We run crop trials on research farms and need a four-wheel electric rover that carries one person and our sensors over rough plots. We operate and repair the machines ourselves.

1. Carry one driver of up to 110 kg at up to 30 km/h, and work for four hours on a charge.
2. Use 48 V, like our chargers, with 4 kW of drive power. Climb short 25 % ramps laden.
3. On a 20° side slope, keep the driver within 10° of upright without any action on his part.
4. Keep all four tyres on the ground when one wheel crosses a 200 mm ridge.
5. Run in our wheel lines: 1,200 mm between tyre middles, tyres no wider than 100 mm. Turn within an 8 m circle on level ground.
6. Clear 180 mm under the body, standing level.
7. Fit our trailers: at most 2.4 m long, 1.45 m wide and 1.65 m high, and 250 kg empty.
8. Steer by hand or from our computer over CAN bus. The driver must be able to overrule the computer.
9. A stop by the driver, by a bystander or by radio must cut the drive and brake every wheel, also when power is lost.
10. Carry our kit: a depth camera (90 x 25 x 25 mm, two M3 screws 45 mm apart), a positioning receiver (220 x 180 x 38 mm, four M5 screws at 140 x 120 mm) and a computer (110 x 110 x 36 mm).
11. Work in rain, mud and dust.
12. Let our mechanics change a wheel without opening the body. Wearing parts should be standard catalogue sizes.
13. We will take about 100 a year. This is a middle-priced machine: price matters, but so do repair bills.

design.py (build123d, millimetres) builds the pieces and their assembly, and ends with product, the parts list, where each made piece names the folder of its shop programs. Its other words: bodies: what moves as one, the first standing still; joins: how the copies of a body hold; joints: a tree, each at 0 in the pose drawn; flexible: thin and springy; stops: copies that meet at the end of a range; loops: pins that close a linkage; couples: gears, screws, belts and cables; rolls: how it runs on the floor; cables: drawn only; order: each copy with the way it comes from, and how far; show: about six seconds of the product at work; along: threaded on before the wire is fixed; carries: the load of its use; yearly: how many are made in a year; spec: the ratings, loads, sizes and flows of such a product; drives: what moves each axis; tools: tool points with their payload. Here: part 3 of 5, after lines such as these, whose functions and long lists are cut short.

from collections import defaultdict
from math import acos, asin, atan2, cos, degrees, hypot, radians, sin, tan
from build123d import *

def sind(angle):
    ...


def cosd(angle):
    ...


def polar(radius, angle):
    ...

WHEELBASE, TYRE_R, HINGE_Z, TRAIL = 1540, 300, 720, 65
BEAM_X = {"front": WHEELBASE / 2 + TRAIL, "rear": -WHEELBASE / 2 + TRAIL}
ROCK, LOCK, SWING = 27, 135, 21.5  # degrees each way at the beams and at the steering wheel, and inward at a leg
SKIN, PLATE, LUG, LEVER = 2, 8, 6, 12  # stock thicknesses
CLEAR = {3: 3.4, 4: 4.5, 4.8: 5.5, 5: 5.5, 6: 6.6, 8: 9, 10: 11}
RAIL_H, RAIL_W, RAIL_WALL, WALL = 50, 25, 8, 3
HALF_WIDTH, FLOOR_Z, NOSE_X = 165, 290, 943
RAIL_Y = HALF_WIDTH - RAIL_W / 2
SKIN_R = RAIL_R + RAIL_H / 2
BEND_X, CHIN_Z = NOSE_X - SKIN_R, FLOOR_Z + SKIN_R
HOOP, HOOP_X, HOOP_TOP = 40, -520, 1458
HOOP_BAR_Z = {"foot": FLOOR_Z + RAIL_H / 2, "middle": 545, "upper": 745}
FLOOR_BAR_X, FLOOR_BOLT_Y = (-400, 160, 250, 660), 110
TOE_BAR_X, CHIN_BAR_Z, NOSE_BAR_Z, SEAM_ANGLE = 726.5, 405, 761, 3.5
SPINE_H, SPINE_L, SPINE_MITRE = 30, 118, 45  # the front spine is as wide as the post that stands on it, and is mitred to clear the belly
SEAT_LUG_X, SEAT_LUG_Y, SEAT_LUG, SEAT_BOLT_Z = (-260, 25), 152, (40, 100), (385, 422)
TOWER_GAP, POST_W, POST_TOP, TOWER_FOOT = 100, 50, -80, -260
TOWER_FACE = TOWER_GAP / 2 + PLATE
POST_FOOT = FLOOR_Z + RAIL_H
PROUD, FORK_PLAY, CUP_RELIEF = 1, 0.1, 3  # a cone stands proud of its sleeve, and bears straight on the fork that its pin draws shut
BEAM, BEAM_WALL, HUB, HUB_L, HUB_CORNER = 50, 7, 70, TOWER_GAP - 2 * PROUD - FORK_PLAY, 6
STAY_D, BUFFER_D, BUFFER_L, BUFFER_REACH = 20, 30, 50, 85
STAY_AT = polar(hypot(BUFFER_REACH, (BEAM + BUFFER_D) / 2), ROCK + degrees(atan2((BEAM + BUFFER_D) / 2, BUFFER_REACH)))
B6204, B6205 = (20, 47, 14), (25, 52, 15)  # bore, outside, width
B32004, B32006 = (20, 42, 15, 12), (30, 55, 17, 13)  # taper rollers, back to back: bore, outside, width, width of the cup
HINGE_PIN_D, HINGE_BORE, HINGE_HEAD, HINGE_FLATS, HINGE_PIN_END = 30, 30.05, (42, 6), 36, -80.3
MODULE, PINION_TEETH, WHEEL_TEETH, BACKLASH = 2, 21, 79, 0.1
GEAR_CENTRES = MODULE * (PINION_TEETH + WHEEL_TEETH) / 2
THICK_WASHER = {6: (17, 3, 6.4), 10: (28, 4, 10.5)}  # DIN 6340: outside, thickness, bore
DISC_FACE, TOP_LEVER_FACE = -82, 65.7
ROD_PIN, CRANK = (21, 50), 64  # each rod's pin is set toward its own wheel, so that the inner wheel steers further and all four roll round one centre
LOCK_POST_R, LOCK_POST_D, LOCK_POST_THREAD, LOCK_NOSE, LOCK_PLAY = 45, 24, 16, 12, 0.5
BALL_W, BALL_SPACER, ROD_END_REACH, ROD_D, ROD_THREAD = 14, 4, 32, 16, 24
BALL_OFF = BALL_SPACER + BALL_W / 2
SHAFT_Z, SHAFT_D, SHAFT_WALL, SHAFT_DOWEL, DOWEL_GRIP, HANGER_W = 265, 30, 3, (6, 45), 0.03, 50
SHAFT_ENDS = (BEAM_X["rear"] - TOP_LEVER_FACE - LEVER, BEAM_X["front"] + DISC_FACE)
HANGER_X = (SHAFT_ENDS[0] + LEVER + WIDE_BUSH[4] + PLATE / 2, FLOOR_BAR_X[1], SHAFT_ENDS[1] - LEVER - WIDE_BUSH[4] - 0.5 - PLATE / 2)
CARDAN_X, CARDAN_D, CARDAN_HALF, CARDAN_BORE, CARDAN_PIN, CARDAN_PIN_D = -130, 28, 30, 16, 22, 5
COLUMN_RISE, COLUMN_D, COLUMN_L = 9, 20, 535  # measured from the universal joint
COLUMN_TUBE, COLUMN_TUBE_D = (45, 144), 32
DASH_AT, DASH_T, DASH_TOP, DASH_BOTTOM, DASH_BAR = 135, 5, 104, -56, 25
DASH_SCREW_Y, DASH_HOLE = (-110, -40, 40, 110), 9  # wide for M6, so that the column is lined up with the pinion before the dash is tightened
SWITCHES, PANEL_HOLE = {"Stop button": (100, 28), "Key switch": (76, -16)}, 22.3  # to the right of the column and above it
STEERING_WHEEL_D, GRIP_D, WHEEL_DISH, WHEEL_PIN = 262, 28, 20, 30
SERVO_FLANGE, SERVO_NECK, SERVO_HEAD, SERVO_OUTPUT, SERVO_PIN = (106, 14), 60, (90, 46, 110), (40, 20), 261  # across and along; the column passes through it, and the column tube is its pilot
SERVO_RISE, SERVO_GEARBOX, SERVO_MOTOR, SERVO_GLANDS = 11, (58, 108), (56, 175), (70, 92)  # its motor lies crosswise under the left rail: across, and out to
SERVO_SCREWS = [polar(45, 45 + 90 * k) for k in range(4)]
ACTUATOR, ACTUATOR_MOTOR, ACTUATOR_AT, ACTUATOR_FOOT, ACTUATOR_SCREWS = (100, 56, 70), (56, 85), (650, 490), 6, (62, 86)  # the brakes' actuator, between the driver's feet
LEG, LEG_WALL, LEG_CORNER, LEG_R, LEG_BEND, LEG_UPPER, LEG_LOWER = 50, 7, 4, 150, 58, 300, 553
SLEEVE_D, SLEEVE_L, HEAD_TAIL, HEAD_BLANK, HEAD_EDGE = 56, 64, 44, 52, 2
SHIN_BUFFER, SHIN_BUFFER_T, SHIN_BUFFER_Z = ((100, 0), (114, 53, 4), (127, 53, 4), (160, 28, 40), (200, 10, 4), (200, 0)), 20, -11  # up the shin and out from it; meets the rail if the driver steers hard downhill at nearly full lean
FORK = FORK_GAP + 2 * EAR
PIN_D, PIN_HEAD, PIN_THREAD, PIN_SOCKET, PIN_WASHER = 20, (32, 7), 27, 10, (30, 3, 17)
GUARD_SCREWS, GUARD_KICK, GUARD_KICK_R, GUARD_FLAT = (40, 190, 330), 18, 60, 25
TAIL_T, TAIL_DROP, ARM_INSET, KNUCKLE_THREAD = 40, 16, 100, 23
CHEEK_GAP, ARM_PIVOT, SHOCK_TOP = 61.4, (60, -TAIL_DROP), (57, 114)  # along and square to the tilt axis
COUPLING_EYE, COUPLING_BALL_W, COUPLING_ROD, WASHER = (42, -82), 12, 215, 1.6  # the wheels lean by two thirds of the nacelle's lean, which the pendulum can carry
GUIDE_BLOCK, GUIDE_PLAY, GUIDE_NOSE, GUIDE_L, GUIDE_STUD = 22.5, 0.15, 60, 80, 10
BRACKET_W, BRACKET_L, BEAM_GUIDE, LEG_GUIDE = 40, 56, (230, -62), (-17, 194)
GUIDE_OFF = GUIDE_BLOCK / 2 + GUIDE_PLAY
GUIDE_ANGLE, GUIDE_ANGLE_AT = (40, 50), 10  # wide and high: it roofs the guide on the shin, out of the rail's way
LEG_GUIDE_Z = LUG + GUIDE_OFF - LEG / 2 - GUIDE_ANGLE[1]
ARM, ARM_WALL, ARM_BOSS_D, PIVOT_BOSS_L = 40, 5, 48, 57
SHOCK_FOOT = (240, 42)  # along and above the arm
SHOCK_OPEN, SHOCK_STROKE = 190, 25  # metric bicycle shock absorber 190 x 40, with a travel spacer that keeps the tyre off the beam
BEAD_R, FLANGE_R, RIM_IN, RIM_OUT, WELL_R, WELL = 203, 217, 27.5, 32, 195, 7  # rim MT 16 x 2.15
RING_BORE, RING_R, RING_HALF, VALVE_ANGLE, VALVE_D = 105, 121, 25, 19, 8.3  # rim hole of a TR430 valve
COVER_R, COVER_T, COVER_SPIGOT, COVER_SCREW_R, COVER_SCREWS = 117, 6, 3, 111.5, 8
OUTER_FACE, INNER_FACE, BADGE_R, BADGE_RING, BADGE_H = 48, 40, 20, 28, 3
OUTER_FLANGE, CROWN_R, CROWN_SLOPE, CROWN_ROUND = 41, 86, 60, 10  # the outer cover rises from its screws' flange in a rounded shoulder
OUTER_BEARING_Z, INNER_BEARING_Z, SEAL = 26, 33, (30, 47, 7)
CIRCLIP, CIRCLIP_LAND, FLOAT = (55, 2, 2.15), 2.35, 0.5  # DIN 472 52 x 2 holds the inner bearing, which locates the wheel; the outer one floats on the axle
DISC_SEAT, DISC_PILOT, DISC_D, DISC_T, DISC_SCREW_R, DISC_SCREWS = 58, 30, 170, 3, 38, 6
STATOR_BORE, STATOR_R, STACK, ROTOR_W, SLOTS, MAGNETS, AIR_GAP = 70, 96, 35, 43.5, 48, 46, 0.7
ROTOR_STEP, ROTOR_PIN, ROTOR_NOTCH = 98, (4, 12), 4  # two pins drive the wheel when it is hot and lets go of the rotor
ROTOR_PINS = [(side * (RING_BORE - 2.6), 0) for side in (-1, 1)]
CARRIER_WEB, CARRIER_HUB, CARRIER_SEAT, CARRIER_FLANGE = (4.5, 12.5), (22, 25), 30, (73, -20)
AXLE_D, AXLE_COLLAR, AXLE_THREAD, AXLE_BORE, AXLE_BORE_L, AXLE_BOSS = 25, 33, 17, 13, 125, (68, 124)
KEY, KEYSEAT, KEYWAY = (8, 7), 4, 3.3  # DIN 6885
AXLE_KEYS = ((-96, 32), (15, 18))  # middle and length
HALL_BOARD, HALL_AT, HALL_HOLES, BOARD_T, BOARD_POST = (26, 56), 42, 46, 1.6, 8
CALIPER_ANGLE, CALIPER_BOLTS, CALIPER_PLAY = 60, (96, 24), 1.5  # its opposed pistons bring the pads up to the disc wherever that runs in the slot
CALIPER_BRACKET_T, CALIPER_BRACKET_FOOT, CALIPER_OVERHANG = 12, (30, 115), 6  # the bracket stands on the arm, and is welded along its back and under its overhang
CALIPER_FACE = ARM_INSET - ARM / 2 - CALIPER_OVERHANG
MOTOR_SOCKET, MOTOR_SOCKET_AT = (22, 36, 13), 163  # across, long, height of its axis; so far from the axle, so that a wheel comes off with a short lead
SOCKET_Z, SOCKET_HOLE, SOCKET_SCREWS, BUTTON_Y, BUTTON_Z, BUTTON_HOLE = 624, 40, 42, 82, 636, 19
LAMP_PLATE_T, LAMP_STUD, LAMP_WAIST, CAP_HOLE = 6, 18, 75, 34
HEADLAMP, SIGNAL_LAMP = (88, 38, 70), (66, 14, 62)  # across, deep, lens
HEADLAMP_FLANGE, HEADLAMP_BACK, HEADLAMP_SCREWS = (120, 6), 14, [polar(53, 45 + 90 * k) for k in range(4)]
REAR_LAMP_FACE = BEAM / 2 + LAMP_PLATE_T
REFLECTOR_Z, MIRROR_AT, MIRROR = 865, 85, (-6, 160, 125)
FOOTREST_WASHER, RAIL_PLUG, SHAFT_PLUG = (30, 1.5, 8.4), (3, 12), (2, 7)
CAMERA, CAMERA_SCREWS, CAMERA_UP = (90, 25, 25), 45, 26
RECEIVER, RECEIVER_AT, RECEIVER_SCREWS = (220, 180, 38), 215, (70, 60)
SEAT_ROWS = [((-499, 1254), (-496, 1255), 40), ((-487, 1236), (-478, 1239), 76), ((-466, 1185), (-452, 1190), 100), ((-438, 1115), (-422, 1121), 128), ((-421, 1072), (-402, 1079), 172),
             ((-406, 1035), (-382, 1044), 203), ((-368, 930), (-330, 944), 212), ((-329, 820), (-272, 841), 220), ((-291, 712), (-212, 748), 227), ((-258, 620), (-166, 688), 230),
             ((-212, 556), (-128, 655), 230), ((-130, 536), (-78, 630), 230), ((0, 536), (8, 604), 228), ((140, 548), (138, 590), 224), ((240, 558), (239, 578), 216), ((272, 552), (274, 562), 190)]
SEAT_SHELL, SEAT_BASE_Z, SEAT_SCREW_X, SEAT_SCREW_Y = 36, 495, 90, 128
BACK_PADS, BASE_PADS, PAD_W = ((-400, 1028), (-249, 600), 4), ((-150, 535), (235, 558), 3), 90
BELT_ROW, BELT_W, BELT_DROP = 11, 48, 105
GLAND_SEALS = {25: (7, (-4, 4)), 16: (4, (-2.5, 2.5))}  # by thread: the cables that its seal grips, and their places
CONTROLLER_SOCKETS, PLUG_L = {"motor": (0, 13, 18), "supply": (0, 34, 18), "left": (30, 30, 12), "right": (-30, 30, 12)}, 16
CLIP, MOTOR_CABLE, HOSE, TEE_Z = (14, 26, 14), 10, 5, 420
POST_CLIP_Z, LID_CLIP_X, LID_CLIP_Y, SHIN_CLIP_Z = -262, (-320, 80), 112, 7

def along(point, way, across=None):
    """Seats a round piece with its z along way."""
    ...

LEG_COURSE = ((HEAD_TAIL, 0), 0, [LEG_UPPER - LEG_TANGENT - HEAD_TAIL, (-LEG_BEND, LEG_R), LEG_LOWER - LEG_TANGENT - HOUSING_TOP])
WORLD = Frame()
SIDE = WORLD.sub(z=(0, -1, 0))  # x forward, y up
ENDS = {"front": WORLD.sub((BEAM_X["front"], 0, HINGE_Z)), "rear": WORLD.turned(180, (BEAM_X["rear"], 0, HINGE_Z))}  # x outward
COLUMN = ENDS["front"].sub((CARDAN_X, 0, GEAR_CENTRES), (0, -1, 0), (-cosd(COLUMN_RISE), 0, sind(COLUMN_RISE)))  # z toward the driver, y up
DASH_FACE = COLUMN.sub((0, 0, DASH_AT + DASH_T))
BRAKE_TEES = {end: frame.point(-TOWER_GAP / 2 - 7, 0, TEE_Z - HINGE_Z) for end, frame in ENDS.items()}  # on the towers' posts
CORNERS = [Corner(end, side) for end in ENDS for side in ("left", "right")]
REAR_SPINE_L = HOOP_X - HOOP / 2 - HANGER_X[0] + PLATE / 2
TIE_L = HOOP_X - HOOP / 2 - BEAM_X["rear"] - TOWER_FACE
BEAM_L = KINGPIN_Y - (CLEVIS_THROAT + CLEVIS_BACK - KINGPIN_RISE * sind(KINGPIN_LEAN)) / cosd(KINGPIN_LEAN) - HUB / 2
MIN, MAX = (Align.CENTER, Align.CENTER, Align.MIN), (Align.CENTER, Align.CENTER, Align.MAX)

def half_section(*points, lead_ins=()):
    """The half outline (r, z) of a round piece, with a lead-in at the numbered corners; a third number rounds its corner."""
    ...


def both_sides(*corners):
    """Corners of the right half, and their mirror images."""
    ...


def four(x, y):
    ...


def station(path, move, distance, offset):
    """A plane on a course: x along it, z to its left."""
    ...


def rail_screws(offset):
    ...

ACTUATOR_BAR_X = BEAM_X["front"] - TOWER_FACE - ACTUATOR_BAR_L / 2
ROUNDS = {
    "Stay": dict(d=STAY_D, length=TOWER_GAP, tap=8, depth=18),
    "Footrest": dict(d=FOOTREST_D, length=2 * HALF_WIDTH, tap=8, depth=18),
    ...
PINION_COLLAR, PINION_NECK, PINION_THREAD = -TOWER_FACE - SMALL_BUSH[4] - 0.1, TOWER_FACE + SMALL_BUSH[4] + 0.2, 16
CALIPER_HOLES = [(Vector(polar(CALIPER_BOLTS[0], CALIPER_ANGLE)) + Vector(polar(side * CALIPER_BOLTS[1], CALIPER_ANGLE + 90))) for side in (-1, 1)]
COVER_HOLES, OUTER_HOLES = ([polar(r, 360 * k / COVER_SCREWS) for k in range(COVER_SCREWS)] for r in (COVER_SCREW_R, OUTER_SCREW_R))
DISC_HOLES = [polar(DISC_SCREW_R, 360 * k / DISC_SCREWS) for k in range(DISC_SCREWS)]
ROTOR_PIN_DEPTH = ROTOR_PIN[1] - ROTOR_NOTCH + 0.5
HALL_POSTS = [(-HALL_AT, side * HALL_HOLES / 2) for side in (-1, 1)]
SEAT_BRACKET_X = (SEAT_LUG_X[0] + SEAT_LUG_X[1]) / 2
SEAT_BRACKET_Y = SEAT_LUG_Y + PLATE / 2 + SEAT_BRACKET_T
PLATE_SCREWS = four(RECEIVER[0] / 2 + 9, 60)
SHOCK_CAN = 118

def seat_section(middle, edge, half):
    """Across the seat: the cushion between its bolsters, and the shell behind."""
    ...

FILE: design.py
def make_seat():
    with BuildPart() as seat:
        add(Solid.make_loft([seat_section(*row) for row in SEAT_ROWS]))
        pads = []
        for start, end, count in (BACK_PADS, BASE_PADS):
            run = Vector(end[0] - start[0], 0, end[1] - start[1])
            with BuildPart(mode=Mode.PRIVATE) as pad:
                Box(run.length / count - 2, PAD_W - 2, 26)
                chamfer(pad.edges().group_by(Axis.Z)[-1], 4)
            pads += [Plane(Vector(start[0], y, start[1]) + run * ((k + 0.5) / count), run, (-run.Z, 0, run.X)) * pad.part.moved(Pos(Z=-2)) for k in range(count) for y in (-PAD_W, 0, PAD_W)]
        add(pads)
        neck = Plane((-421, 0, 1072), (0, 1, 0), (cosd(20), 0, sind(20)))
        with BuildSketch(neck):  # harness slots
            for y, z, angle in ((-72, 14, 55), (72, 14, -55), (0, -8, 0)):
                with Locations((y, z)):
                    SlotOverall(58, 14, rotation=angle)
        extrude(amount=60, both=True, mode=Mode.SUBTRACT)
        with Locations(*[(SEAT_BRACKET_X + x, y, SEAT_BASE_Z) for x, y in four(SEAT_SCREW_X, SEAT_SCREW_Y)]):
            Cylinder(16, 32, align=MIN)
            Cylinder(4, 20, align=MIN, mode=Mode.SUBTRACT)  # M8
    return seat.part


def make_steering_wheel():
    """z = 0 is the end of the column."""
    r = (STEERING_WHEEL_D - GRIP_D) / 2
    with BuildPart() as wheel:
        with Locations((0, 0, WHEEL_DISH)):
            Torus(r, GRIP_D / 2)
        revolve(half_section((0, 0), (COLUMN_D / 2, 0), (COLUMN_D / 2, -45), (20, -45), (20, -12), (34, 8), (34, WHEEL_DISH + 4), (28, WHEEL_DISH + 10), (0, WHEEL_DISH + 10)), Axis.Z)
        with BuildSketch(Plane.XY.offset(WHEEL_DISH)):
            with PolarLocations(0, 3, 180, 270):
                Polygon((25, -22), (r, -11), (r, 11), (25, 22), align=None)
        extrude(amount=2.5, both=True)
        with Locations(*GRIP_SCREWS):
            Hole(CLEAR[5] / 2)
        with Locations(Plane((0, 0, -WHEEL_PIN), z_dir=(0, 1, 0))):
            Hole(3, 25)
    return wheel.part


GRIP_SCREWS = [(side * x, 0) for side in (1, -1) for x in (56, 80)] + [(0, -60), (0, -80)]


def make_brake_lever():
    """Hangs behind a spoke; x points out toward the rim."""
    with BuildPart() as lever:
        with Locations((68, 0, 0)):
            Box(44, 28, 46, align=MAX)
        with Locations((62, 0, -46)):
            Cylinder(13, 34, align=MAX)
        with Locations((76, 0, -57)):
            Cylinder(4, 22, rotation=(90, 0, 0))  # parking lock
        with Locations((85, 0, -62)):
            Box(60, 14, 10)
        with BuildSketch(Plane.XY.offset(-62)):
            SlotArc(Edge.make_three_point_arc(polar(112, -38), (112, 0), polar(112, 38)), 14)
        extrude(amount=4, both=True)
        with Locations(*GRIP_SCREWS[:2]):
            Hole(2.5, 12)
    return lever.part


def make_throttle():
    with BuildPart() as throttle:
        with Locations((0, -70, 0)):
            Box(30, 38, 30, align=MAX)
        with Locations((28, -70, -22)):
            Box(36, 20, 6)
        with Locations((-15, -61, -20), (-15, -79, -20)):  # rockers for the indicators and the lamps
            Box(12, 13, 14)
        with Locations(*GRIP_SCREWS[4:]):
            Hole(2.5, 12)
    return throttle.part


SERVO_ARM = WORLD.sub((0, 0, sum(SERVO_HEAD[1:]) / 2), (0, 0, 1), (*polar(1, 180 - SERVO_RISE), 0))  # z out along the motor, y up


def make_servo():
    """Its face lies on z = 0 against the dash, and is bored for the end of the column tube."""
    (flange, thick), (head, near, far), pilot, bore = SERVO_FLANGE, SERVO_HEAD, COLUMN_TUBE_D / 2 + 0.05, SERVO_OUTPUT[0] / 2 + 0.05
    (box, box_end), (d, end), arm = SERVO_GEARBOX, SERVO_MOTOR, Plane(SERVO_ARM.at())
    with BuildPart() as case:
        revolve(half_section((pilot, 0), (flange / 2, 0), (flange / 2, thick), (SERVO_NECK / 2, thick), (SERVO_NECK / 2, near - 6), (head / 2, near), (head / 2, far - 3), (head / 2 - 3, far), (bore, far), (bore, 7), (pilot, 7),
                             lead_ins=(0, 1)), Axis.Z)
        with Locations(*SERVO_SCREWS):
            Cylinder(2.5, 12, align=MIN, mode=Mode.SUBTRACT)  # M5
        with BuildSketch(arm.offset(bore + 5)):
            RectangleRounded(box, box, 6)
        extrude(amount=box_end - bore - 5)
        with Locations(arm.offset(box_end)):
            Cylinder(d / 2, end - box_end, align=MIN)
        with BuildSketch(arm.offset(end)):
            Circle(d / 2 - 4)
            Circle(d / 4, mode=Mode.SUBTRACT)
        extrude(amount=-2, mode=Mode.SUBTRACT)  # round the encoder's cap
        with Locations(*[along(SERVO_ARM.point(0, -box / 2, at), -SERVO_ARM.y) for at in SERVO_GLANDS]):
            Cylinder(6, 10, align=MIN)
    return case.part


def make_servo_output():
    """z = 0 is the case's face."""
    d, end = SERVO_OUTPUT[0], SERVO_HEAD[2] + SERVO_OUTPUT[1]
    with BuildPart() as shaft:
        revolve(half_section((COLUMN_D / 2, 7.1), (d / 2, 7.1), (d / 2, end), (COLUMN_D / 2, end), lead_ins=(2, 3)), Axis.Z)
        with Locations(Plane((0, 0, SERVO_PIN - DASH_AT - DASH_T), z_dir=(0, 1, 0))):
            Hole(3)
    return shaft.part


def make_brake_actuator():
    """The case of its spring and its two cylinders, on a foot that points along x, with the motor behind it."""
    (length, width, high), (d, motor) = ACTUATOR, ACTUATOR_MOTOR
    with BuildPart() as case:
        Box(*ACTUATOR, align=MIN)
        fillet(case.edges().filter_by(Axis.X), 5)
        Box(ACTUATOR_SCREWS[1] + 9, DASH_BAR, ACTUATOR_FOOT, align=(Align.MIN, Align.CENTER, Align.MIN))
        with Locations(*[(x, 0) for x in ACTUATOR_SCREWS]):
            Hole(CLEAR[6] / 2)
        with Locations(*[plane for side in (-1, 1) for plane in (Plane((length / 4, side * width / 4, high)), Plane((length / 2, side * width / 4, high / 2), z_dir=(1, 0, 0)))]):
            Cylinder(5, 8, align=MIN)  # hose unions
        with Locations(Plane((-length / 2, 0, high / 2), z_dir=(-1, 0, 0))):
            for r, reach in ((d / 2 - 1, 30), (d / 2 - 3, motor), (9, motor + 5)):
                Cylinder(r, reach, align=MIN)
    return case.part


def make_dome(d, high, foot=0, stud=0, stud_d=8):
    """A round lens, cap or lamp bowl on z = 0: a short barrel and a crown."""
    with BuildPart() as dome:
        with BuildSketch(Plane.XZ):
            with BuildLine():
                Polyline((0, foot + high), (0, 0), (d / 2, 0), (d / 2, foot))
                TangentArc((0, foot + high), (d / 2, foot), tangent=(1, 0))
            make_face()
        revolve(axis=Axis.Z)
        if stud:
            Cylinder(stud_d / 2, stud, align=MAX)
    return dome.part


def make_lamp_body(d, high, recess):
    with BuildPart() as body:
        revolve(half_section((0, -LAMP_STUD), (4, -LAMP_STUD), (4, 0), (d / 2, 0), (d / 2, high - 4), (d / 2 - 3, high), (recess / 2, high), (recess / 2, high - 4), (recess / 2 - 4, high - 4), (8, 4), (0, 4)), Axis.Z)
    return body.part


def make_headlamp():
    """It looks through the lamp plate, whose face is z = 0; its flange lies behind."""
    (d, high, recess), (flange, thick) = HEADLAMP, HEADLAMP_FLANGE
    seat, back = -LAMP_PLATE_T, -LAMP_PLATE_T - HEADLAMP_BACK
    with BuildPart() as body:
        revolve(half_section((0, back), (d / 2 - 10, back), (d / 2, seat - thick), (flange / 2, seat - thick), (flange / 2, seat), (d / 2, seat), (d / 2, high - 4), (d / 2 - 3, high),
                             (recess / 2, high), (recess / 2, high - 4), (recess / 2 - 4, high - 4), (8, 4), (0, 4)), Axis.Z)
        with Locations(*HEADLAMP_SCREWS):
            Hole(2)
    return body.part


def make_rail_plug():
    head, shank = RAIL_PLUG
    with BuildPart() as plug:
        Box(RAIL_H, RAIL_W, head, align=MIN)
        chamfer(plug.edges().group_by(Axis.Z)[-1], 1.5)
        Box(RAIL_H - 2 * RAIL_WALL + 0.06, RAIL_W - 2 * RAIL_WALL + 0.06, shank, align=MAX)
    return plug.part


def make_shaft_plug():
    head, shank = SHAFT_PLUG
    with BuildPart() as plug:
        Cylinder(SHAFT_D / 2 - 0.5, head, align=MIN)
        chamfer(plug.edges().group_by(Axis.Z)[-1], 1)
        Cylinder(SHAFT_D / 2 - SHAFT_WALL + 0.03, shank, align=MAX)
    return plug.part


def make_mirror(side):
    """The stud passes through the rail along y; the glass looks along -x."""
    back, out, up = MIRROR
    with BuildPart() as glass:
        with BuildLine(Plane.YZ) as stalk:
            FilletPolyline((0, 0), (30, 0), (out - 25, up - 95), (out - 10, up - 35), radius=20)
        with BuildSketch(Plane.XZ):
            Circle(4)
        sweep(path=stalk.line)
        with Locations(Plane((0, 0, 0), z_dir=(0, 1, 0))):
            Cylinder(8, 8, align=MIN)
            Cylinder(4, RAIL_W + 12, align=MAX)
        add(Plane((back, out, up), z_dir=(*polar(1, 15), 0)) * make_dome(100, 46, 12))
        if side == "right":
            mirror(about=Plane.XZ, mode=Mode.REPLACE)
    return glass.part


def make_panel_part(front, neck, back):
    """A round fitting in a panel whose face is z = 0: steps (d, height) in front, the neck in the hole and steps behind."""
    with BuildPart() as part:
        z = 0
        for d, high in front:
            with Locations((0, 0, z)):
                Cylinder(d / 2, high, align=MIN)
            z += high
        z = 0
        for d, high in (neck, *back):
            with Locations((0, 0, z)):
                Cylinder(d / 2, high, align=MAX)
            z -= high
    return part.part


def make_gland(d):
    cable_d, places = GLAND_SEALS[d]
    with BuildPart() as gland:
        with BuildSketch():
            RegularPolygon(d / 2 + 2, 6, major_radius=False)
        extrude(amount=6)
        revolve(half_section((0, -PLATE - 8), (d / 2, -PLATE - 8), (d / 2, 18), (d / 2 - 2, 22), (0, 22)), Axis.Z)
        with Locations(*[(x, 0) for x in places]):
            Hole(cable_d / 2)
    return gland.part


def make_charge_socket():
    with BuildPart() as socket:
        with BuildSketch():
            RectangleRounded(54, 54, 6)
        extrude(amount=4)
        revolve(half_section((0, -30), (SOCKET_HOLE / 2 - 0.3, -30), (SOCKET_HOLE / 2 - 0.3, 4), (22, 4), (22, 14), (19, 17), (0, 17)), Axis.Z)
        with Locations(*four(SOCKET_SCREWS / 2, SOCKET_SCREWS / 2)):
            Hole(CLEAR[4] / 2)
    return socket.part

def make_unit(size, screws, d=5, corner=4):
    """A closed case with tapped holes in its underside."""
    with BuildPart() as unit:
        with BuildSketch():
            RectangleRounded(size[0], size[1], corner)
        extrude(amount=size[2])
        chamfer(unit.edges().group_by(Axis.Z)[-1], 2)
        with Locations(*screws):
            Hole(d / 2, 12)
    return unit.part


def make_flanged_unit(size, stagger, fins=0, sockets=()):
    with BuildPart() as unit:
        Box(size[0] + 28, size[1], 3, align=MIN)
        Box(*size, align=MIN)
        if fins:
            with Locations((0, 0, size[2])), GridLocations(0, size[1] / fins, 1, fins - 1):
                Box(size[0] - 30, size[1] / fins - 3, 12, align=MAX, mode=Mode.SUBTRACT)
        for y, z, d in sockets:
            with Locations(Plane((size[0] / 2, y, z), (0, 1, 0), (1, 0, 0))):
                Hole(d / 2 - 2, 8)
                Box(d - 1, 2, 8, align=MAX, mode=Mode.SUBTRACT)
        with Locations(*[(end * (size[0] / 2 + 7), end * stagger) for end in (-1, 1)]):
            Hole(CLEAR[5] / 2)
    return unit.part


def make_plug(d):
    """Round, with two keys that match its socket."""
    with BuildPart() as plug:
        revolve(half_section((0, -7), (d / 2 - 2, -7), (d / 2 - 2, 0), (d / 2, 0), (d / 2, PLUG_L - 6), (d / 2 - 2, PLUG_L), (0, PLUG_L), lead_ins=(1,)), Axis.Z)
        Box(d - 1.2, 1.8, 7, align=MAX)
    return plug.part


def make_motor_socket():
    """Its foot lies on z = 0 and its mouth looks along x."""
    (d, length, high), plug = MOTOR_SOCKET, CONTROLLER_SOCKETS["motor"][2]
    with BuildPart() as socket:
        Box(length, d, high, align=MIN)
        with Locations(Plane((length / 2, 0, high), (0, 1, 0), (1, 0, 0))):
            Cylinder(d / 2, length, align=MAX)
            Hole(plug / 2 - 2, 8)
            Box(plug - 1, 2, 8, align=MAX, mode=Mode.SUBTRACT)
    return socket.part


def make_clip():
    """Holds a motor cable and a brake hose along x."""
    with BuildPart() as clip:
        Box(*CLIP[:2], 1.5, align=MIN)
        with BuildSketch(Plane.YZ):
            for y, d in ((0, MOTOR_CABLE), (9, HOSE)):
                with Locations((y, CLIP[2] / 2)):
                    Rectangle(d + 4, CLIP[2] - 1)
            for y, d in ((0, MOTOR_CABLE), (9, HOSE)):
                with Locations((y, CLIP[2] / 2)):
                    Circle(d / 2 + 0.3, mode=Mode.SUBTRACT)
                    Rectangle(0.7 * d, CLIP[2], align=(Align.CENTER, Align.MIN), mode=Mode.SUBTRACT)
        extrude(amount=CLIP[0] / 2, both=True)
    return clip.part


def make_brake_tee():
    """The feed comes in along z and the branches leave along y."""
    with BuildPart() as tee:
        Box(14, 14, 14)
        Cylinder(5, 28, rotation=(90, 0, 0))
        Cylinder(5, 14, align=MIN)
        with Locations((-15, 0, -7)):
            Box(20, 14, 3, align=MIN)
            Hole(CLEAR[4.8] / 2)
    return tee.part


def make_belt():
    """Buckled, lying across the seat; x runs across the vehicle and y up the belt."""
    anchor = SEAT_BRACKET_Y + 1
    right = [(anchor, -BELT_DROP - 18), (anchor, -BELT_DROP + 30), (246, 5), (250, 128), (188, 132), (150, 58), (120, 36)]
    with BuildPart() as belt:
        with BuildSketch():
            with BuildLine() as web:
                FilletPolyline(*both_sides(*right), radius=20)
                offset(amount=1)
            make_face()
        extrude(amount=BELT_W / 2, both=True)
        with Locations((30, 42)):
            Box(70, 16, BELT_W + 8)
        with Locations(Plane((0, -BELT_DROP, 0), z_dir=(1, 0, 0))):
            Hole(CLEAR[10] / 2)
    return belt.part


def make_receiver():
    length, width, high = RECEIVER
    with BuildPart() as case:
        with BuildSketch():
            RectangleRounded(length, width, 25)
        extrude(amount=high)
        with Locations((0, 0, high)):
            Box(length + 34, 136, 3, align=MAX)
        with Locations(*PLATE_SCREWS):
            Hole(1.6)
        with Locations(*four(*RECEIVER_SCREWS)):
            Hole(2.5, 12)
    return case.part


def make_camera():
    length, high, deep = CAMERA
    with BuildPart() as camera:
        with BuildSketch():
            SlotOverall(length, high)
        extrude(amount=deep)
        with BuildSketch(Plane.XY.offset(deep)):
            SlotOverall(length - 5, high - 5)
        extrude(amount=-1.5, mode=Mode.SUBTRACT)
        with Locations((CAMERA_SCREWS / 2, 0), (-CAMERA_SCREWS / 2, 0)):
            Hole(1.5, 6)
    return camera.part


def make_camera_glass():
    with BuildPart() as glass:
        with BuildSketch():
            SlotOverall(CAMERA[0] - 5, CAMERA[1] - 5)
        extrude(amount=1.2)
        with Locations(*[(x, 0, 1.2) for x in (-30, -15, 5, 32)]):
            Hole(4.5, 0.6)
    return glass.part


# ---------------------------------------------------------------- where each copy goes, and in what order

PLACES, BODIES, JOINS, JOINTS, LOOPS, COUPLES, STOPS, DRIVES = defaultdict(list), defaultdict(list, {"rear beam": []}), [], [], [], [], [], []
X, Y, Z = Vector(1, 0, 0), Vector(0, 1, 0), Vector(0, 0, 1)


class Bench:
    """Pieces of one body that are put together step by step."""

    def __init__(self, body, name=None):
        self.body, self.name, self.steps = body, name, []

    def seat(self, piece, place, body=None):
        PLACES[piece].append(place)
        copy = f"{piece}-{len(PLACES[piece])}"
        BODIES[body or self.body].append(copy)
        return copy

    def step(self, copies, way, travel):
        """way is the side that they come from, or a list of moves from their place outward."""
        move = {"path": [list(leg) for leg in way]} if isinstance(way, list) else {"from": list(way), "travel": travel}
        self.steps.append({"put": list(copies), **(move if self.steps else {})})

    def put(self, piece, place, way=Z, travel=60, body=None, **joins):
        copy = self.seat(piece, place, body)
        self.step([copy], way, travel)
        JOINS.extend([copy, other, kind] for kind, others in joins.items() for other in others)
        return copy

    def unit(self, parts, way=Z, travel=60):
        """The parts of one bought unit: (piece, place, body)."""
        copies = [self.seat(*part) for part in parts]
        self.step(copies, way, travel)
        return copies

    def fasten(self, piece, points, way, travel=30, body=None, past=()):
        """Screws, nuts or washers, all from one side; past: the moves that bring them there."""
        copies = [self.seat(piece, along(point, way), body) for point in points]
        self.step(copies, [way * travel, *past] if past else way, travel)
        return copies

    def mount(self, group, way, travel):
        self.steps.append({"group": group.name, "steps": group.steps})
        self.step(["@" + group.name], way, travel)


def joint(name, on, moves, at, axis, kind="hinge", **more):
    JOINTS.append({"name": name, "type": kind, "on": on, "moves": moves, "at": list(at), "axis": list(axis), **more})


def loop(first, second, at, axis, **more):
    LOOPS.append({"between": [first, second], "at": list(at), "axis": list(axis), **more})


def press_bearing(bench, size, face, way, width, housing, inner_body):
    place = along(face - way * width, way)
    outer, inner = bench.unit([(f"Bearing {size} outer", place), (f"Bearing {size} inner", place, inner_body)], way, 40)
    JOINS.append([outer, housing, "press"])
    return inner


def bearing_pair(bench, sleeve, centre, axis, length, bearing, inner_body):
    """Two bearings and the spacer between their cones."""
    size, spacer, half = *(("32006", "Hinge spacer") if bearing == B32006 else ("32004", "Pivot spacer")), length / 2 + PROUD
    press_bearing(bench, size, centre - axis * half, -axis, bearing[2], sleeve, inner_body)
    bench.put(spacer, along(centre - axis * (half - bearing[2]), axis), axis, length, inner_body)
    press_bearing(bench, size, centre + axis * half, axis, bearing[2], sleeve, inner_body)


def pin_through(piece, centre, axis, grip, body):
    rover.fasten(piece, [centre + axis * (grip / 2)], axis, grip + PIN_THREAD + 4, body)
    rover.fasten("Washer M16", [centre - axis * (grip / 2)], -axis, PIN_THREAD, body)
    rover.fasten("Lock nut M16", [centre - axis * (grip / 2 + PIN_WASHER[1])], -axis, 24, body)


def ball_spacer(ball, bore, body, past=()):
    rover.fasten("Ball spacer", [ball - bore * BALL_OFF], bore, 8, body, past)


def tie_rod(piece, name, ends):
    """A rod with a rod end at both ends; each end is (ball's centre, bolt's direction, body that carries the bolt)."""
    rod, (start, end) = Bench(name, name), [ball for ball, _, _ in ends]
    ahead, middle, half = (end - start).normalized(), (start + end) / 2, ROUNDS[piece]["length"] / 2
    rod.put(piece, along(middle - ahead * half, ahead))
    for (ball, bore, body), inward in zip(ends, (ahead, -ahead)):
        rod.fasten("Thin nut M10", [middle - inward * half], -inward, 10)
        rod.unit([("Rod end", along(ball, inward, bore.cross(inward))), ("Rod end ball", along(ball, bore), body)], -inward, 30)
    return rod


def rod_bolt(length, ball, bore, body, past=()):
    rover.fasten(f"Bolt M10x{length}", [ball + bore * (BALL_W / 2)], bore, length + 1, body, past)


def clip(bench, frame, point, hose_side, normal, on):
    bench.put("Cable clip", along(frame.point(*point), frame.way(*normal), frame.way(*hose_side).cross(frame.way(*normal))), frame.way(*normal), 20, glue=[on])


rover = Bench("nacelle")


def weld_nacelle():
    """MIG welded in a jig, from the right rail across, then bored and anodised. Like the beams, legs, knuckles and arms it stays as welded."""
    right = rover.put("Rail", SIDE.at(0, 0, RAIL_Y))
    seam = Vector(cosd(SEAM_ANGLE), 0, -sind(SEAM_ANGLE))
    bars = [rover.put(piece, along(middle, Y, up), Y, 60, weld=[right]) for piece, middle, up in [
        *[("Floor bar", Vector(x, 0, FLOOR_Z + RAIL_W / 2), Z) for x in FLOOR_BAR_X],
        ("Toe bar", Vector(TOE_BAR_X, 0, FLOOR_Z + RAIL_H / 2), Z),
        ("Toe bar", Vector(BEAM_X["front"] + (TOWER_GAP + RAIL_W) / 2, 0, CHIN_BAR_Z), Z),  # a second one, across the front of the tower's post
        ("Nose bar", Vector(NOSE_X - RAIL_H / 2, 0, NOSE_BAR_Z), Z),
        ("Seam bar", Vector(BEND_X, 0, CHIN_Z) + seam * (SKIN_R - DASH_BAR / 2 - 0.45), seam),
        ("Dash bar", COLUMN.point(0, DASH_TOP - DASH_BAR / 2, DASH_AT - DASH_BAR / 2), COLUMN.z)]]
    left = rover.put("Rail", SIDE.at(0, 0, -RAIL_Y), Y, 60, weld=bars)
    hoop = rover.put("Hoop", along((HOOP_X, 0, 0), X, Y), -X, 60, weld=[left, right])
    foot, middle, _ = [rover.put(f"Hoop {level} bar", along((HOOP_X, 0, z), Y, Z), -X, 60, weld=[hoop]) for level, z in HOOP_BAR_Z.items()]
    spines = {"front": rover.put("Front spine", along((TOE_BAR_X + RAIL_W / 2 + SPINE_L / 2, 0, POST_FOOT - SPINE_H / 2), X, Z), Z, 60, weld=["Toe bar-1"]),
              "rear": rover.put("Rear spine", along((HOOP_X - HOOP / 2 - REAR_SPINE_L / 2, 0, HOOP_BAR_Z["foot"]), X, Z), -X, 60, weld=[foot])}
    for x, under in zip(HANGER_X, (spines["rear"], "Floor bar-2", "Toe bar-1")):
        rover.put("Shaft hanger", along((x, 0, SHAFT_Z), X, Y), -Z, 40, weld=[under])
    for end, frame in ENDS.items():
        tower = Bench("nacelle", f"{end} tower")  # welded aside, so that it can be bored on the mill
        post = tower.put("Tower post", along((BEAM_X[end], 0, (POST_FOOT + HINGE_Z + POST_TOP) / 2), Z, -frame.x))
        inner, outer = [tower.put("Hinge plate", along(frame.point(side * (TOWER_GAP + PLATE) / 2), frame.x, frame.y), frame.x * side, 30, weld=[post]) for side in (-1, 1)]
        rover.mount(tower, Z, 650)
        JOINS.append([post, spines[end], "weld"])
        if end == "front":
            JOINS.extend([[outer, "Nose bar-1", "weld"], [post, "Toe bar-2", "weld"]])
            rover.put("Actuator bar", along((ACTUATOR_BAR_X, 0, ACTUATOR_AT[1] - DASH_BAR / 2), X, Z), -X, 40, weld=[inner])
        else:
            rover.put("Tower tie", along((HOOP_X - HOOP / 2 - TIE_L / 2, 0, HOOP_BAR_Z["middle"]), X, Z), Y, 50, weld=[inner, middle])
    for x in SEAT_LUG_X:
        for side, rail in ((1, left), (-1, right)):
            rover.put("Seat lug", SIDE.at(x, POST_FOOT, -side * SEAT_LUG_Y), Z, 40, weld=[rail])


def skin_screws(group, sheet, offsets=(-RAIL_Y, RAIL_Y), count=None, screw="Panel screw"):
    for plane in rail_screws(RAIL_H / 2 + sheet)[group][:count]:
        rover.fasten(screw, [SIDE.point(plane.origin.X, plane.origin.Y, z) for z in offsets], SIDE.way(*plane.z_dir), 20)


def fit_beam(end):
    frame, body = ENDS[end], f"{end} beam"
    beam = Bench(body, body)
    hub, halves = beam.put("Beam hub", along(frame.origin, frame.x, Z)), []
    for c in (c for c in CORNERS if c.end == end):
        half = beam.put("Half beam", along(c.beam.point(0, HUB / 2 + BEAM_L / 2), c.beam.y, Z), c.beam.y, 40, weld=[hub])
        beam.put("Clevis", c.kingpin.at(), c.kingpin.x, 40, weld=[half])
        beam.put("Beam guide bracket", along(c.beam.point(BEAM / 2 + LUG / 2, *BEAM_GUIDE), c.beam.x, Z), c.beam.x, 30, weld=[half])
        halves.append((c, half))
        if end == "rear":
            beam.put("Rear lamp bracket", c.beam.sub((REAR_LAMP_FACE - LAMP_PLATE_T / 2, 0, 0), (0, 1, 0), (1, 0, 0)).at(flat=True), c.beam.x, 30, weld=[half])
    for c, half in halves:
        for y in (135, 200):
            clip(beam, c.beam, (-10, y, -BEAM / 2), (-1, 0, 0), (0, 0, -1), half)
    bearing_pair(beam, hub, frame.origin, frame.x, HUB_L, B32006, "nacelle")
    rover.mount(beam, Y, 700)
    pin = rover.put("Hinge pin", along(frame.origin, frame.x, frame.y), frame.x, 150)
    rover.fasten("Hinge nut", [frame.point(-TOWER_FACE)], -frame.x, 28)
    rover.put("Large bush", along(frame.point(TOWER_FACE + HINGE_HEAD[1]), frame.x), frame.x, 22, press=[pin])
    rover.put("Large bush", along(frame.point(HINGE_PIN_END), -frame.x), -frame.x, 22, press=[pin])
    for c, half in halves:
        stay = Bench("nacelle", f"{c.name} stay")
        bar = stay.put("Stay", along(c.beam.point(-TOWER_GAP / 2, *STAY_AT), frame.x))
        buffer = stay.put("Rock buffer", along(c.beam.point(-BUFFER_L / 2, *STAY_AT), frame.x), frame.x, 90, press=[bar])
        rover.mount(stay, c.beam.y, 50)
        for face in (1, -1):
            rover.fasten("Button screw M8x20", [c.beam.point(face * TOWER_FACE, *STAY_AT)], frame.x * face, 22)
        STOPS.append({"joint": f"{end} rock", "at": ROCK * c.beam.y.Y, "between": [half, buffer]})
    for c, _ in halves:
        clip(rover, c.beam, (-10, POST_W / 2, POST_CLIP_Z), (-1, 0, 0), (0, 1, 0), f"Tower post-{1 + (end == 'rear')}")
    rover.put("Brake tee", along(BRAKE_TEES[end], -frame.x, Z), -frame.x, 30)
    rover.fasten("Panel screw", [BRAKE_TEES[end] + frame.x * 4 - Z * 15], -frame.x, 20)
    on, moves, axis = ("nacelle", body, X) if end == "front" else (body, "nacelle", -X)
    joint(f"{end} rock", on, moves, frame.origin, axis, range=[-ROCK, ROCK], holds_by="load")


def fit_steering_gear():
    front, rear = ENDS["front"], ENDS["rear"]
    for k, (x, way) in enumerate(zip(HANGER_X, (-X, -X, X))):
        rover.put("Wide bush", along(Vector(x, 0, SHAFT_Z) + way * (PLATE / 2), way), way, 28, press=[f"Shaft hanger-{k + 1}"])
    shaft = rover.put("Transfer shaft", along(((SHAFT_ENDS[0] + SHAFT_ENDS[1]) / 2, 0, SHAFT_Z), X, Z), -X, 1600, "transfer shaft")
    for x, way in zip(SHAFT_ENDS, (-X, X)):
        middle = Vector(x, 0, SHAFT_Z) - way * (LEVER / 2)
        lever = rover.put("Shaft lever", along(middle, X, -Y), way, 20, "transfer shaft")
        rover.put("Shaft dowel", along(middle - Z * (SHAFT_DOWEL[1] / 2), Z), -Z, 50, "transfer shaft", press=[lever, shaft])
        rover.put("Shaft plug", along(middle + way * LEVER, way), way, 12, "transfer shaft", press=[shaft])
    for frame, body, piece in ((front, "toothed wheel", "Toothed wheel"), (rear, "rear disc", "Rear disc")):
        rover.put("Spindle", along(frame.origin, frame.x, frame.y), frame.x, 200, body)
        disc = Bench(body, body)
        disc.put(piece, along(frame.point(DISC_FACE - LEVER / 2), frame.x, frame.y))
        if frame is front:
            disc.put("Lock post", along(frame.point(DISC_FACE, 0, -LOCK_POST_R), frame.x, frame.y), frame.x, 30)
            disc.fasten("Washer M10", [frame.point(DISC_FACE - LEVER, 0, -LOCK_POST_R)], -frame.x, 20)
            disc.fasten("Lock nut M10", [frame.point(DISC_FACE - LEVER - 2, 0, -LOCK_POST_R)], -frame.x, 18)
        rover.mount(disc, [frame.x * -63, Z * 300], 0)
        if frame is front:
            rover.put("Spindle collar", along(frame.point(TOP_LEVER_FACE), frame.x), frame.x, 30, body)
        else:
            rover.put("Top lever", along(frame.point(TOP_LEVER_FACE + LEVER / 2), frame.x, frame.y), frame.x, 30, body)
        for face, way in ((DISC_FACE - LEVER, -frame.x), (TOP_LEVER_FACE + LEVER - (frame is front), frame.x)):
            rover.fasten("Thick washer M10", [frame.point(face)], way, 20, body)
            rover.fasten("Lock nut M10", [frame.point(face) + way * THICK_WASHER[10][1]], way, 17, body)
        joint(body, "nacelle", body, frame.origin, X)
    for name, top, x, way in (("front link", "toothed wheel", SHAFT_ENDS[1] + BALL_OFF, X), ("rear link", "rear disc", SHAFT_ENDS[0] - BALL_OFF, -X)):
        ends = [(Vector(x, -CRANK, HINGE_Z), way, top), (Vector(x, -CRANK, SHAFT_Z), way, "transfer shaft")]
        for end in ends:
            ball_spacer(*end)
        rover.mount(tie_rod("Drop link", name, ends), [way * 3, Z * -520], 0)
        rod_bolt(30, *ends[0], past=[Y * -60, Z * 300])
        rod_bolt(30, *ends[1])
        joint(name, top, name, ends[0][0], X)
        loop(name, "transfer shaft", ends[1][0], X)
    joint("transfer shaft", "nacelle", "transfer shaft", (0, 0, SHAFT_Z), X)

    axis = front.sub((0, 0, GEAR_CENTRES), (0, 1, 0), (1, 0, 0))
    for side, plate in ((-1, "Hinge plate-1"), (1, "Hinge plate-2")):
        rover.put("Small bush", along(axis.point(0, 0, side * TOWER_FACE), X * side), X * side, 16, press=[plate])
    pinion = rover.put("Pinion", axis.at(), -X, 180, "pinion")
    rover.fasten("Washer M10", [axis.point(0, 0, PINION_NECK)], X, 20, "pinion")
    rover.fasten("Lock nut M10", [axis.point(0, 0, PINION_NECK + 2)], X, 18, "pinion")
    upright = COLUMN.turned(90)
    lower, _, upper = rover.unit([("Cardan yoke", axis.at(0, 0, CARDAN_X), "pinion"), ("Cardan cross", COLUMN.at(), "cardan cross"), ("Cardan yoke", upright.at(), "column")], -X, 30)
    rover.put("Spring pin 5x24", along(axis.point(0, 0, CARDAN_X + CARDAN_PIN), Y), Y, 40, "pinion", press=[lower, pinion])

    dash = Bench("nacelle", "dash")
    plate = dash.put("Dash", COLUMN.at(0, 0, DASH_AT))
    tube = dash.put("Column tube", COLUMN.at(0, 0, COLUMN_TUBE[0]), COLUMN.z, 60, weld=[plate])
    for at, way in zip(COLUMN_TUBE, (-COLUMN.z, COLUMN.z)):
        dash.put("Large bush", along(COLUMN.point(0, 0, at), way), way, 30, press=[tube])
    servo = dash.unit([("Steering servo", DASH_FACE.at()), ("Steering servo output", DASH_FACE.at(), "column")], COLUMN.z, 20)
    dash.fasten("Button screw M5x12", [COLUMN.point(x, y, DASH_AT) for x, y in SERVO_SCREWS], -COLUMN.z)
    for piece, place in SWITCHES.items():
        dash.put(piece, DASH_FACE.at(*place), COLUMN.z, 60)
        dash.fasten("Panel nut M22", [COLUMN.point(*place, DASH_AT)], -COLUMN.z, 50)
    rover.mount(dash, COLUMN.z, 150)
    for piece, lift in (("Thick washer M6", 0), ("Button screw M6x16", THICK_WASHER[6][1])):
        rover.fasten(piece, [COLUMN.point(y, DASH_TOP - DASH_BAR / 2, DASH_AT + DASH_T + lift) for y in DASH_SCREW_Y], COLUMN.z, 20)
    column = rover.put("Column", upright.at(), COLUMN.z, 320, "column")
    rover.put("Spring pin 6x40", along(COLUMN.point(0, 0, SERVO_PIN), COLUMN.y), COLUMN.y, 50, "column", press=[servo[1], column])
    rover.put("Spring pin 5x24", along(COLUMN.point(0, 0, CARDAN_PIN), COLUMN.y), COLUMN.y, 40, "column", press=[upper, column])
    grip, top = Bench("column", "steering wheel"), COLUMN.sub((0, 0, COLUMN_L))
    wheel = grip.put("Steering wheel", top.at())
    for piece, angle in (("Brake lever", 0), ("Brake lever", 180), ("Thumb throttle", 0)):
        grip.put(piece, top.turned(angle).at(0, 0, WHEEL_DISH - 2.5), -COLUMN.z, 60)
    grip.fasten("Button screw M5x12", [top.point(x, y, WHEEL_DISH + 2.5) for x, y in GRIP_SCREWS], COLUMN.z)
    rover.mount(grip, COLUMN.z, 60)
    rover.put("Spring pin 6x40", along(top.point(0, 0, -WHEEL_PIN), COLUMN.y), COLUMN.y, 50, "column", press=[wheel, column])
    joint("column", "nacelle", "column", COLUMN.point(0, 0, sum(COLUMN_TUBE) / 2), COLUMN.z)
    joint("cardan cross", "column", "cardan cross", COLUMN.origin, COLUMN.y)
    joint("steering", "nacelle", "pinion", axis.origin, -X, range=[-LOCK, LOCK], after={"front rock": 0, "rear rock": 0})  # full lock is had upright; leaning, the legs' stops and the shins' buffers come first
    DRIVES.append({"joint": "steering", "by": servo, "rated": 18, "peak": 50, "speed": 540})  # the motor's own peak, but its driver is locked to the rated torque; switched off, it lets the driver turn the wheel
    loop("cardan cross", "pinion", COLUMN.origin + Y * (CARDAN_D / 2 - 3), Y)
    COUPLES.append({"follows": "toothed wheel", "drive": "steering", "ratio": PINION_TEETH / WHEEL_TEETH, "between": ["Toothed wheel-1", pinion]})
    STOPS.extend({"joint": "steering", "at": side * LOCK, "between": ["Lock post-1", "Hinge plate-1"]} for side in (-1, 1))


def fit_leg(c):
    beam, leg, knuckle, arm = f"{c.end} beam", f"{c.name} leg", f"{c.name} knuckle", f"{c.name} arm"
    bench = Bench(leg, leg)
    tube = bench.put("Leg tube", c.leg_side.at(flat=True))
    head = bench.put("Leg head", c.head.at(), -c.leg.x, 30, weld=[tube])
    bench.put("Tilt housing", c.housing.at(flat=True), -c.housing.y, 30, weld=[tube])
    bench.put("Steering boss", c.boss.at(), c.boss.z, 30, weld=[tube])
    heel = c.housing.sub((GUIDE_ANGLE_AT, LEG_GUIDE[1], -LEG / 2 - GUIDE_ANGLE[1]), (-1, 0, 0), (0, 1, 0))
    bench.put("Leg guide bracket", heel.at(flat=True), -c.housing.z, 30, weld=[tube])
    bearing_pair(bench, head, c.kingpin.origin, c.kingpin.z, SLEEVE_L, B32004, beam)
    clip(bench, c.leg_side, (185, 0, -LEG / 2), (0, -1, 0), (0, 0, -1), tube)
    for y in (390, 240):
        clip(bench, c.housing, (-LEG / 2, y, SHIN_CLIP_Z), (0, 0, 1), (-1, 0, 0), tube)
    bench.put("Shin buffer", c.housing.sub((-LEG / 2, 0, SHIN_BUFFER_Z), (0, 1, 0)).at(flat=True), -c.housing.x, 30, glue=[tube])
    rover.mount(bench, c.head.x, 70)
    pin_through("Pivot pin", c.kingpin.origin, c.kingpin.z, FORK, beam)
    # Lean and steering both swing a leg. Where they add up, its head stops on the clevis; over some 15 degrees of lean its buffer meets the rail first
    joint(f"{c.name} steer", beam, leg, c.kingpin.origin, c.kingpin.z * (-1 if c.kingpin.mirrored else 1))
    STOPS.append({"joint": f"{c.name} steer", "at": SWING, "between": [head, f"Clevis-{CORNERS.index(c) + 1}"]})

    cable_end(f"{c.name} leg", *coupling_points(c)[1], leg, knuckle, [c.housing.z * (LUG + 11.5), c.housing.x * -70])
    bench = Bench(knuckle, knuckle)
    block = bench.put("Knuckle", c.knuckle.at(flat=True))
    for side in (-1, 1):
        bench.put("Cheek", c.cheek.at(0, 0, side * (CHEEK_GAP + PLATE) / 2, flat=True), c.cheek.z, 100, weld=[block])
    bearing_pair(bench, block, c.knuckle.origin, c.knuckle.z, SLEEVE_L, B32004, leg)
    rover.mount(bench, -c.housing.x, 65)
    pin_through("Pivot pin", c.knuckle.origin, -c.knuckle.z, FORK, leg)
    joint(f"{c.name} tilt", leg, knuckle, c.knuckle.origin, c.knuckle.z)

    bench = Bench(arm, arm)
    tube = bench.put(f"{c.end.capitalize()} arm tube", c.arm.at())
    pivot = bench.put("Pivot boss", c.arm.at(0, 0, -PIVOT_BOSS_L / 2), -c.arm.x, 40, weld=[tube])
    bench.put("Axle boss", c.axle.at(0, 0, -AXLE_BOSS[1]), c.arm.x, 40, weld=[tube])
    for side in (-1, 1):
        bench.put("Shock lug", c.arm.at(*SHOCK_FOOT, side * (ARM + LUG) / 2, flat=True), c.arm.z * side, 30, weld=[tube])
    bench.put("Caliper bracket", c.axle.at(0, 0, -CALIPER_FACE - CALIPER_BRACKET_T / 2, flat=True), c.axle.y, 30, weld=[tube])
    for side in (-1, 1):
        bench.put("Wide bush", along(c.arm.point(0, 0, side * PIVOT_BOSS_L / 2), c.arm.z * side), c.arm.z * side, 30, press=[pivot])
    bench.put("Arm sleeve", c.arm.at(0, 0, -ROUNDS["Arm sleeve"]["length"] / 2), c.arm.z, 70, knuckle)
    bench.put("Motor socket", along(c.arm.point(c.arm_length - MOTOR_SOCKET_AT, 0, -ARM / 2), -c.arm.z, c.arm.x), -c.arm.z, 20, glue=[tube])
    clip(bench, c.arm, (48, ARM / 2, 0), (0, 0, -1), (0, 1, 0), tube)
    clip(bench, c.arm, (167, 0, -ARM / 2), (0, 1, 0), (0, 0, -1), tube)
    rover.mount(bench, c.arm.x, 70)
    pin_through("Arm pin", c.arm.origin, c.arm.z, CHEEK_GAP + 2 * PLATE, knuckle)

    down, can, shaft = (c.shock_foot - c.shock_top).normalized(), f"{c.name} shock body", f"{c.name} shock shaft"
    shock = rover.unit([("Shock body", along(c.shock_top, down, Y.cross(down)), can), ("Shock shaft", along(c.shock_foot, -down, Y.cross(down)), shaft)], [Z * 38, c.beam.y * -130])
    for point, grip, bolt, body in ((c.shock_top, CHEEK_GAP + 2 * PLATE, "Bolt M8x90", knuckle), (c.shock_foot, ARM + 2 * LUG, "Bolt M8x65", arm)):
        rover.fasten(bolt, [point - c.arm.z * (grip / 2)], -c.arm.z, grip + 20, body)
        rover.fasten("Lock nut M8", [point + c.arm.z * (grip / 2)], c.arm.z, 18, body)
    travel = [round(c.arm_swing(length), 1) for length in (SHOCK_OPEN, SHOCK_OPEN - SHOCK_STROKE)]
    joint(f"{c.name} suspension", knuckle, arm, c.arm.origin, c.arm.z * (-1 if c.arm.mirrored else 1), range=travel, holds_by=shock)
    joint(can, knuckle, can, c.shock_top, Y)
    joint(shaft, can, shaft, c.shock_top + down * SHOCK_CAN, down, "slide")
    loop(shaft, arm, c.shock_foot, Y)
    STOPS.extend({"joint": f"{c.name} suspension", "at": angle, "between": shock} for angle in travel)

    rover.put("Right-hand mudguard" if c.leg_side.mirrored else "Left-hand mudguard", c.leg_side.at(flat=True), c.housing.x, 120, leg)
    rover.fasten("Panel screw", [c.leg_side.point(*station(LEG_COURSE, 2, s, -LEG / 2 - SKIN).origin) for s in GUARD_SCREWS], c.housing.z, 15, leg)


def fit_steering_rods(end):
    disc = "toothed wheel" if end == "front" else "rear disc"
    for c in (c for c in CORNERS if c.end == end):
        rod, inner, outer = f"{c.name} steering rod", (c.rod_inner, -c.beam.x, disc), (c.rod_outer, c.boss.z, f"{c.name} leg")
        ball_spacer(*outer)
        ball_spacer(*inner, past=[c.beam.y * 200, Z * 300])
        rover.mount(tie_rod("Steering rod", rod, [inner, outer]), [c.boss.z * 2 - c.beam.x * 36, (c.rod_outer - c.rod_inner) * 0.6, Z * 300], 0)
        rod_bolt(35, *outer)
        rod_bolt(30, *inner, past=[c.beam.y * 60, Z * 300])
        joint(rod, disc, rod, c.rod_inner, c.beam.x, "ball")
        loop(rod, outer[2], c.rod_outer, c.boss.z, type="ball")


def cable_end(name, eye, swivel, stud, holder, driver, way, past=(), swing=None):
    """One end of a push-pull cable: its guide swivels on the holder, and its rod's eye is bolted to the driver."""
    out, guide, rod = (swivel - eye).normalized(), f"{name} guide", f"{name} rod"
    rover.unit([("Cable guide", along(swivel, out, stud), guide), ("Cable rod", along(eye, out, stud.cross(out)), rod), ("Cable rod ball", along(eye, stud), driver)], way, 30)
    if swing:
        rover.steps[-1]["turn"] = {"at": list(swivel), "axis": list(swing), "angle": 75}
    rover.fasten("Lock nut M8", [swivel + stud * (GUIDE_OFF + LUG + GUIDE_PLAY)], stud, 12, guide, past)
    joint(guide, holder, guide, swivel, stud)
    joint(rod, guide, rod, swivel, out, "slide")
    loop(rod, driver, eye, stud)


def coupling_points(c):
    """Eye, swivel and stud direction of a tilt coupling, at the beam and at the leg."""
    x, z = BEAM / 2 + LUG + GUIDE_OFF, LEG_GUIDE_Z
    return (c.beam.point(x, *COUPLING_EYE), c.beam.point(x, *BEAM_GUIDE), -c.beam.x), (c.knuckle.point(-ARM_INSET, -TAIL_DROP, z), c.housing.point(*LEG_GUIDE, z), -c.housing.z)


def fit_coupling(c):
    upper, lower = coupling_points(c)
    knuckle, out = f"{c.name} knuckle", c.beam.x
    cable_end(f"{c.name} beam", *upper, f"{c.end} beam", "nacelle", out, [Z * -30, Z * -400], swing=c.beam.y.cross(Z))
    rover.put("Washer M8", along(upper[0] + out * (COUPLING_BALL_W / 2), out), c.beam.y, 40)
    rover.fasten("Bolt M8x35", [c.beam.point(TOWER_FACE, *COUPLING_EYE)], out, 40)
    rover.fasten("Lock nut M8", [upper[0] - out * (COUPLING_BALL_W / 2)], -out, 18)
    rover.put("Knuckle spacer", along(c.knuckle.point(-ARM_INSET, -TAIL_DROP, -SLEEVE_L / 2), -c.knuckle.z), -c.knuckle.y, 40, knuckle)
    rover.fasten("Bolt M8x50", [lower[0] - c.knuckle.z * (COUPLING_BALL_W / 2)], -c.knuckle.z, 55, knuckle)
    COUPLES.append({"follows": f"{c.name} leg rod", "drive": f"{c.name} beam rod", "ratio": -1, "cable": True})

def fit_wheel(c):
    arm, body, out = f"{c.name} arm", f"{c.name} wheel", c.axle.z
    inboard = c.wheel.sub(z=(0, 0, -1))
    wheel = Bench(body, body)
    casting = wheel.put("Wheel", c.wheel.at())
    for x, y in ROTOR_PINS:
        wheel.put("Spring pin 4x12", c.wheel.at(x, y, ROTOR_W / 2 + ROTOR_PIN_DEPTH - ROTOR_PIN[1] / 2), -out, 60, press=[casting])
    rotor = wheel.put("Rotor", c.wheel.at(), -out, 60, press=[casting])
    radial = (c.wheel.at() * Location(polar(1, VALVE_ANGLE))).position - c.wheel.origin
    wheel.put("Valve", along(c.wheel.origin + radial * WELL_R, -radial), radial, 60, press=[casting])
    tyre = wheel.seat("Tyre", c.wheel.at())
    wheel.steps.append({"put": [tyre], "in_place": "opened"})  # levered over the flange by way of the well
    JOINS.append([tyre, casting, "press"])  # the air holds its beads on their seats

    cover = Bench(body, f"{c.name} outer cover")  # both wheel bearings have C3 play, and are pressed in with retaining compound
    shell = cover.put("Outer cover", c.wheel.at())
    press_bearing(cover, "6204", c.wheel.point(0, 0, OUTER_BEARING_Z), -out, B6204[2], shell, arm)
    cover.put("Hub ring", c.wheel.at(0, 0, OUTER_FACE), out, 20, press=[shell])
    wheel.mount(cover, out, 40)
    JOINS.append([shell, casting, "glue"])  # both covers are bedded in silicone sealant, and their screws hold them
    wheel.fasten("Button screw M4x12", [c.wheel.point(x, y, OUTER_FLANGE) for x, y in OUTER_HOLES], out)

    def key(bench, k, d):
        middle, length = AXLE_KEYS[k]
        bench.put(f"Key 8x7x{length}", along(c.axle.point(d / 2 - KEYSEAT, 0, middle), c.axle.x, out), c.axle.x, 12, arm, press=[axle])

    core = Bench(arm, f"{c.name} stator")
    axle = core.put("Axle", c.axle.at())
    key(core, 1, CARRIER_SEAT)
    carrier = core.put("Stator carrier", c.axle.at(), out, 60, press=[axle])
    stator, _ = core.unit([("Stator", c.axle.at()), ("Stator winding", c.axle.at())], out, 60)
    JOINS.append([stator, carrier, "glue"])
    core.fasten("Board post M3x8", [c.axle.point(x, y, CARRIER_WEB[0]) for x, y in HALL_POSTS], -out)
    core.put("Hall board", along(c.axle.point(-HALL_AT, 0, CARRIER_WEB[0] - BOARD_POST), -out, c.axle.x), -out, 40)
    core.fasten("Button screw M3x6", [c.axle.point(x, y, CARRIER_WEB[0] - BOARD_POST - BOARD_T) for x, y in HALL_POSTS], -out)
    wheel.mount(core, -out, 90)

    cover = Bench(body, f"{c.name} inner cover")
    shell = cover.put("Inner cover", inboard.at())
    press_bearing(cover, "6205", inboard.point(0, 0, INNER_BEARING_Z), out, B6205[2], shell, arm)
    cover.put("Circlip", inboard.at(0, 0, INNER_BEARING_Z - CIRCLIP[1]), out, 20, snap=[shell])
    cover.put("Shaft seal", along(inboard.point(0, 0, DISC_SEAT + DISC_T), out), -out, 20, press=[shell])
    cover.put("Brake disc", inboard.at(0, 0, DISC_SEAT), -out, 20)
    cover.fasten("Button screw M5x12", [inboard.point(x, y, DISC_SEAT + DISC_T) for x, y in DISC_HOLES], -out)
    wheel.mount(cover, -out, 130)
    JOINS.append([shell, casting, "glue"])
    wheel.fasten("Button screw M4x16", [inboard.point(x, y, RING_HALF + COVER_T) for x, y in COVER_HOLES], -out)
    wheel.put("Seal sleeve", c.axle.at(0, 0, -AXLE_BOSS[0]), -out, 100, arm)
    key(wheel, 0, AXLE_D)
    rover.mount(wheel, out, 90)
    rover.fasten("Axle nut", [c.axle.point(0, 0, -AXLE_BOSS[1])], -out, 20, arm)
    rover.put("Axle grommet", along(c.axle.point(0, 0, 2 - AXLE_BOSS[1] - AXLE_THREAD), -out), -out, 15, arm, press=[axle])
    mouth = c.arm.point(c.arm_length - MOTOR_SOCKET_AT + MOTOR_SOCKET[1] / 2, 0, -ARM / 2 - MOTOR_SOCKET[2])
    rover.put("Power plug", along(mouth, c.arm.x, c.arm.y), [c.arm.x * 8, c.arm.y * -60], 0, arm, press=[f"Motor socket-{CORNERS.index(c) + 1}"])
    caliper = c.axle.turned(CALIPER_ANGLE)
    rover.put("Caliper", caliper.at(0, 0, -CALIPER_FACE), [caliper.x * 52, out * -90], 0, arm)
    rover.fasten("Button screw M8x25", [c.axle.point(p.X, p.Y, -CALIPER_FACE - CALIPER_BRACKET_T) for p in CALIPER_HOLES], -out, 30, arm)
    joint(body, arm, body, c.axle.origin, Y)
    DRIVES.append({"joint": body, "by": [stator, rotor], "rated": 36, "peak": 85, "speed": 1590, "brake": True})  # the caliper, which the actuator's spring applies whenever the stop circuit is open
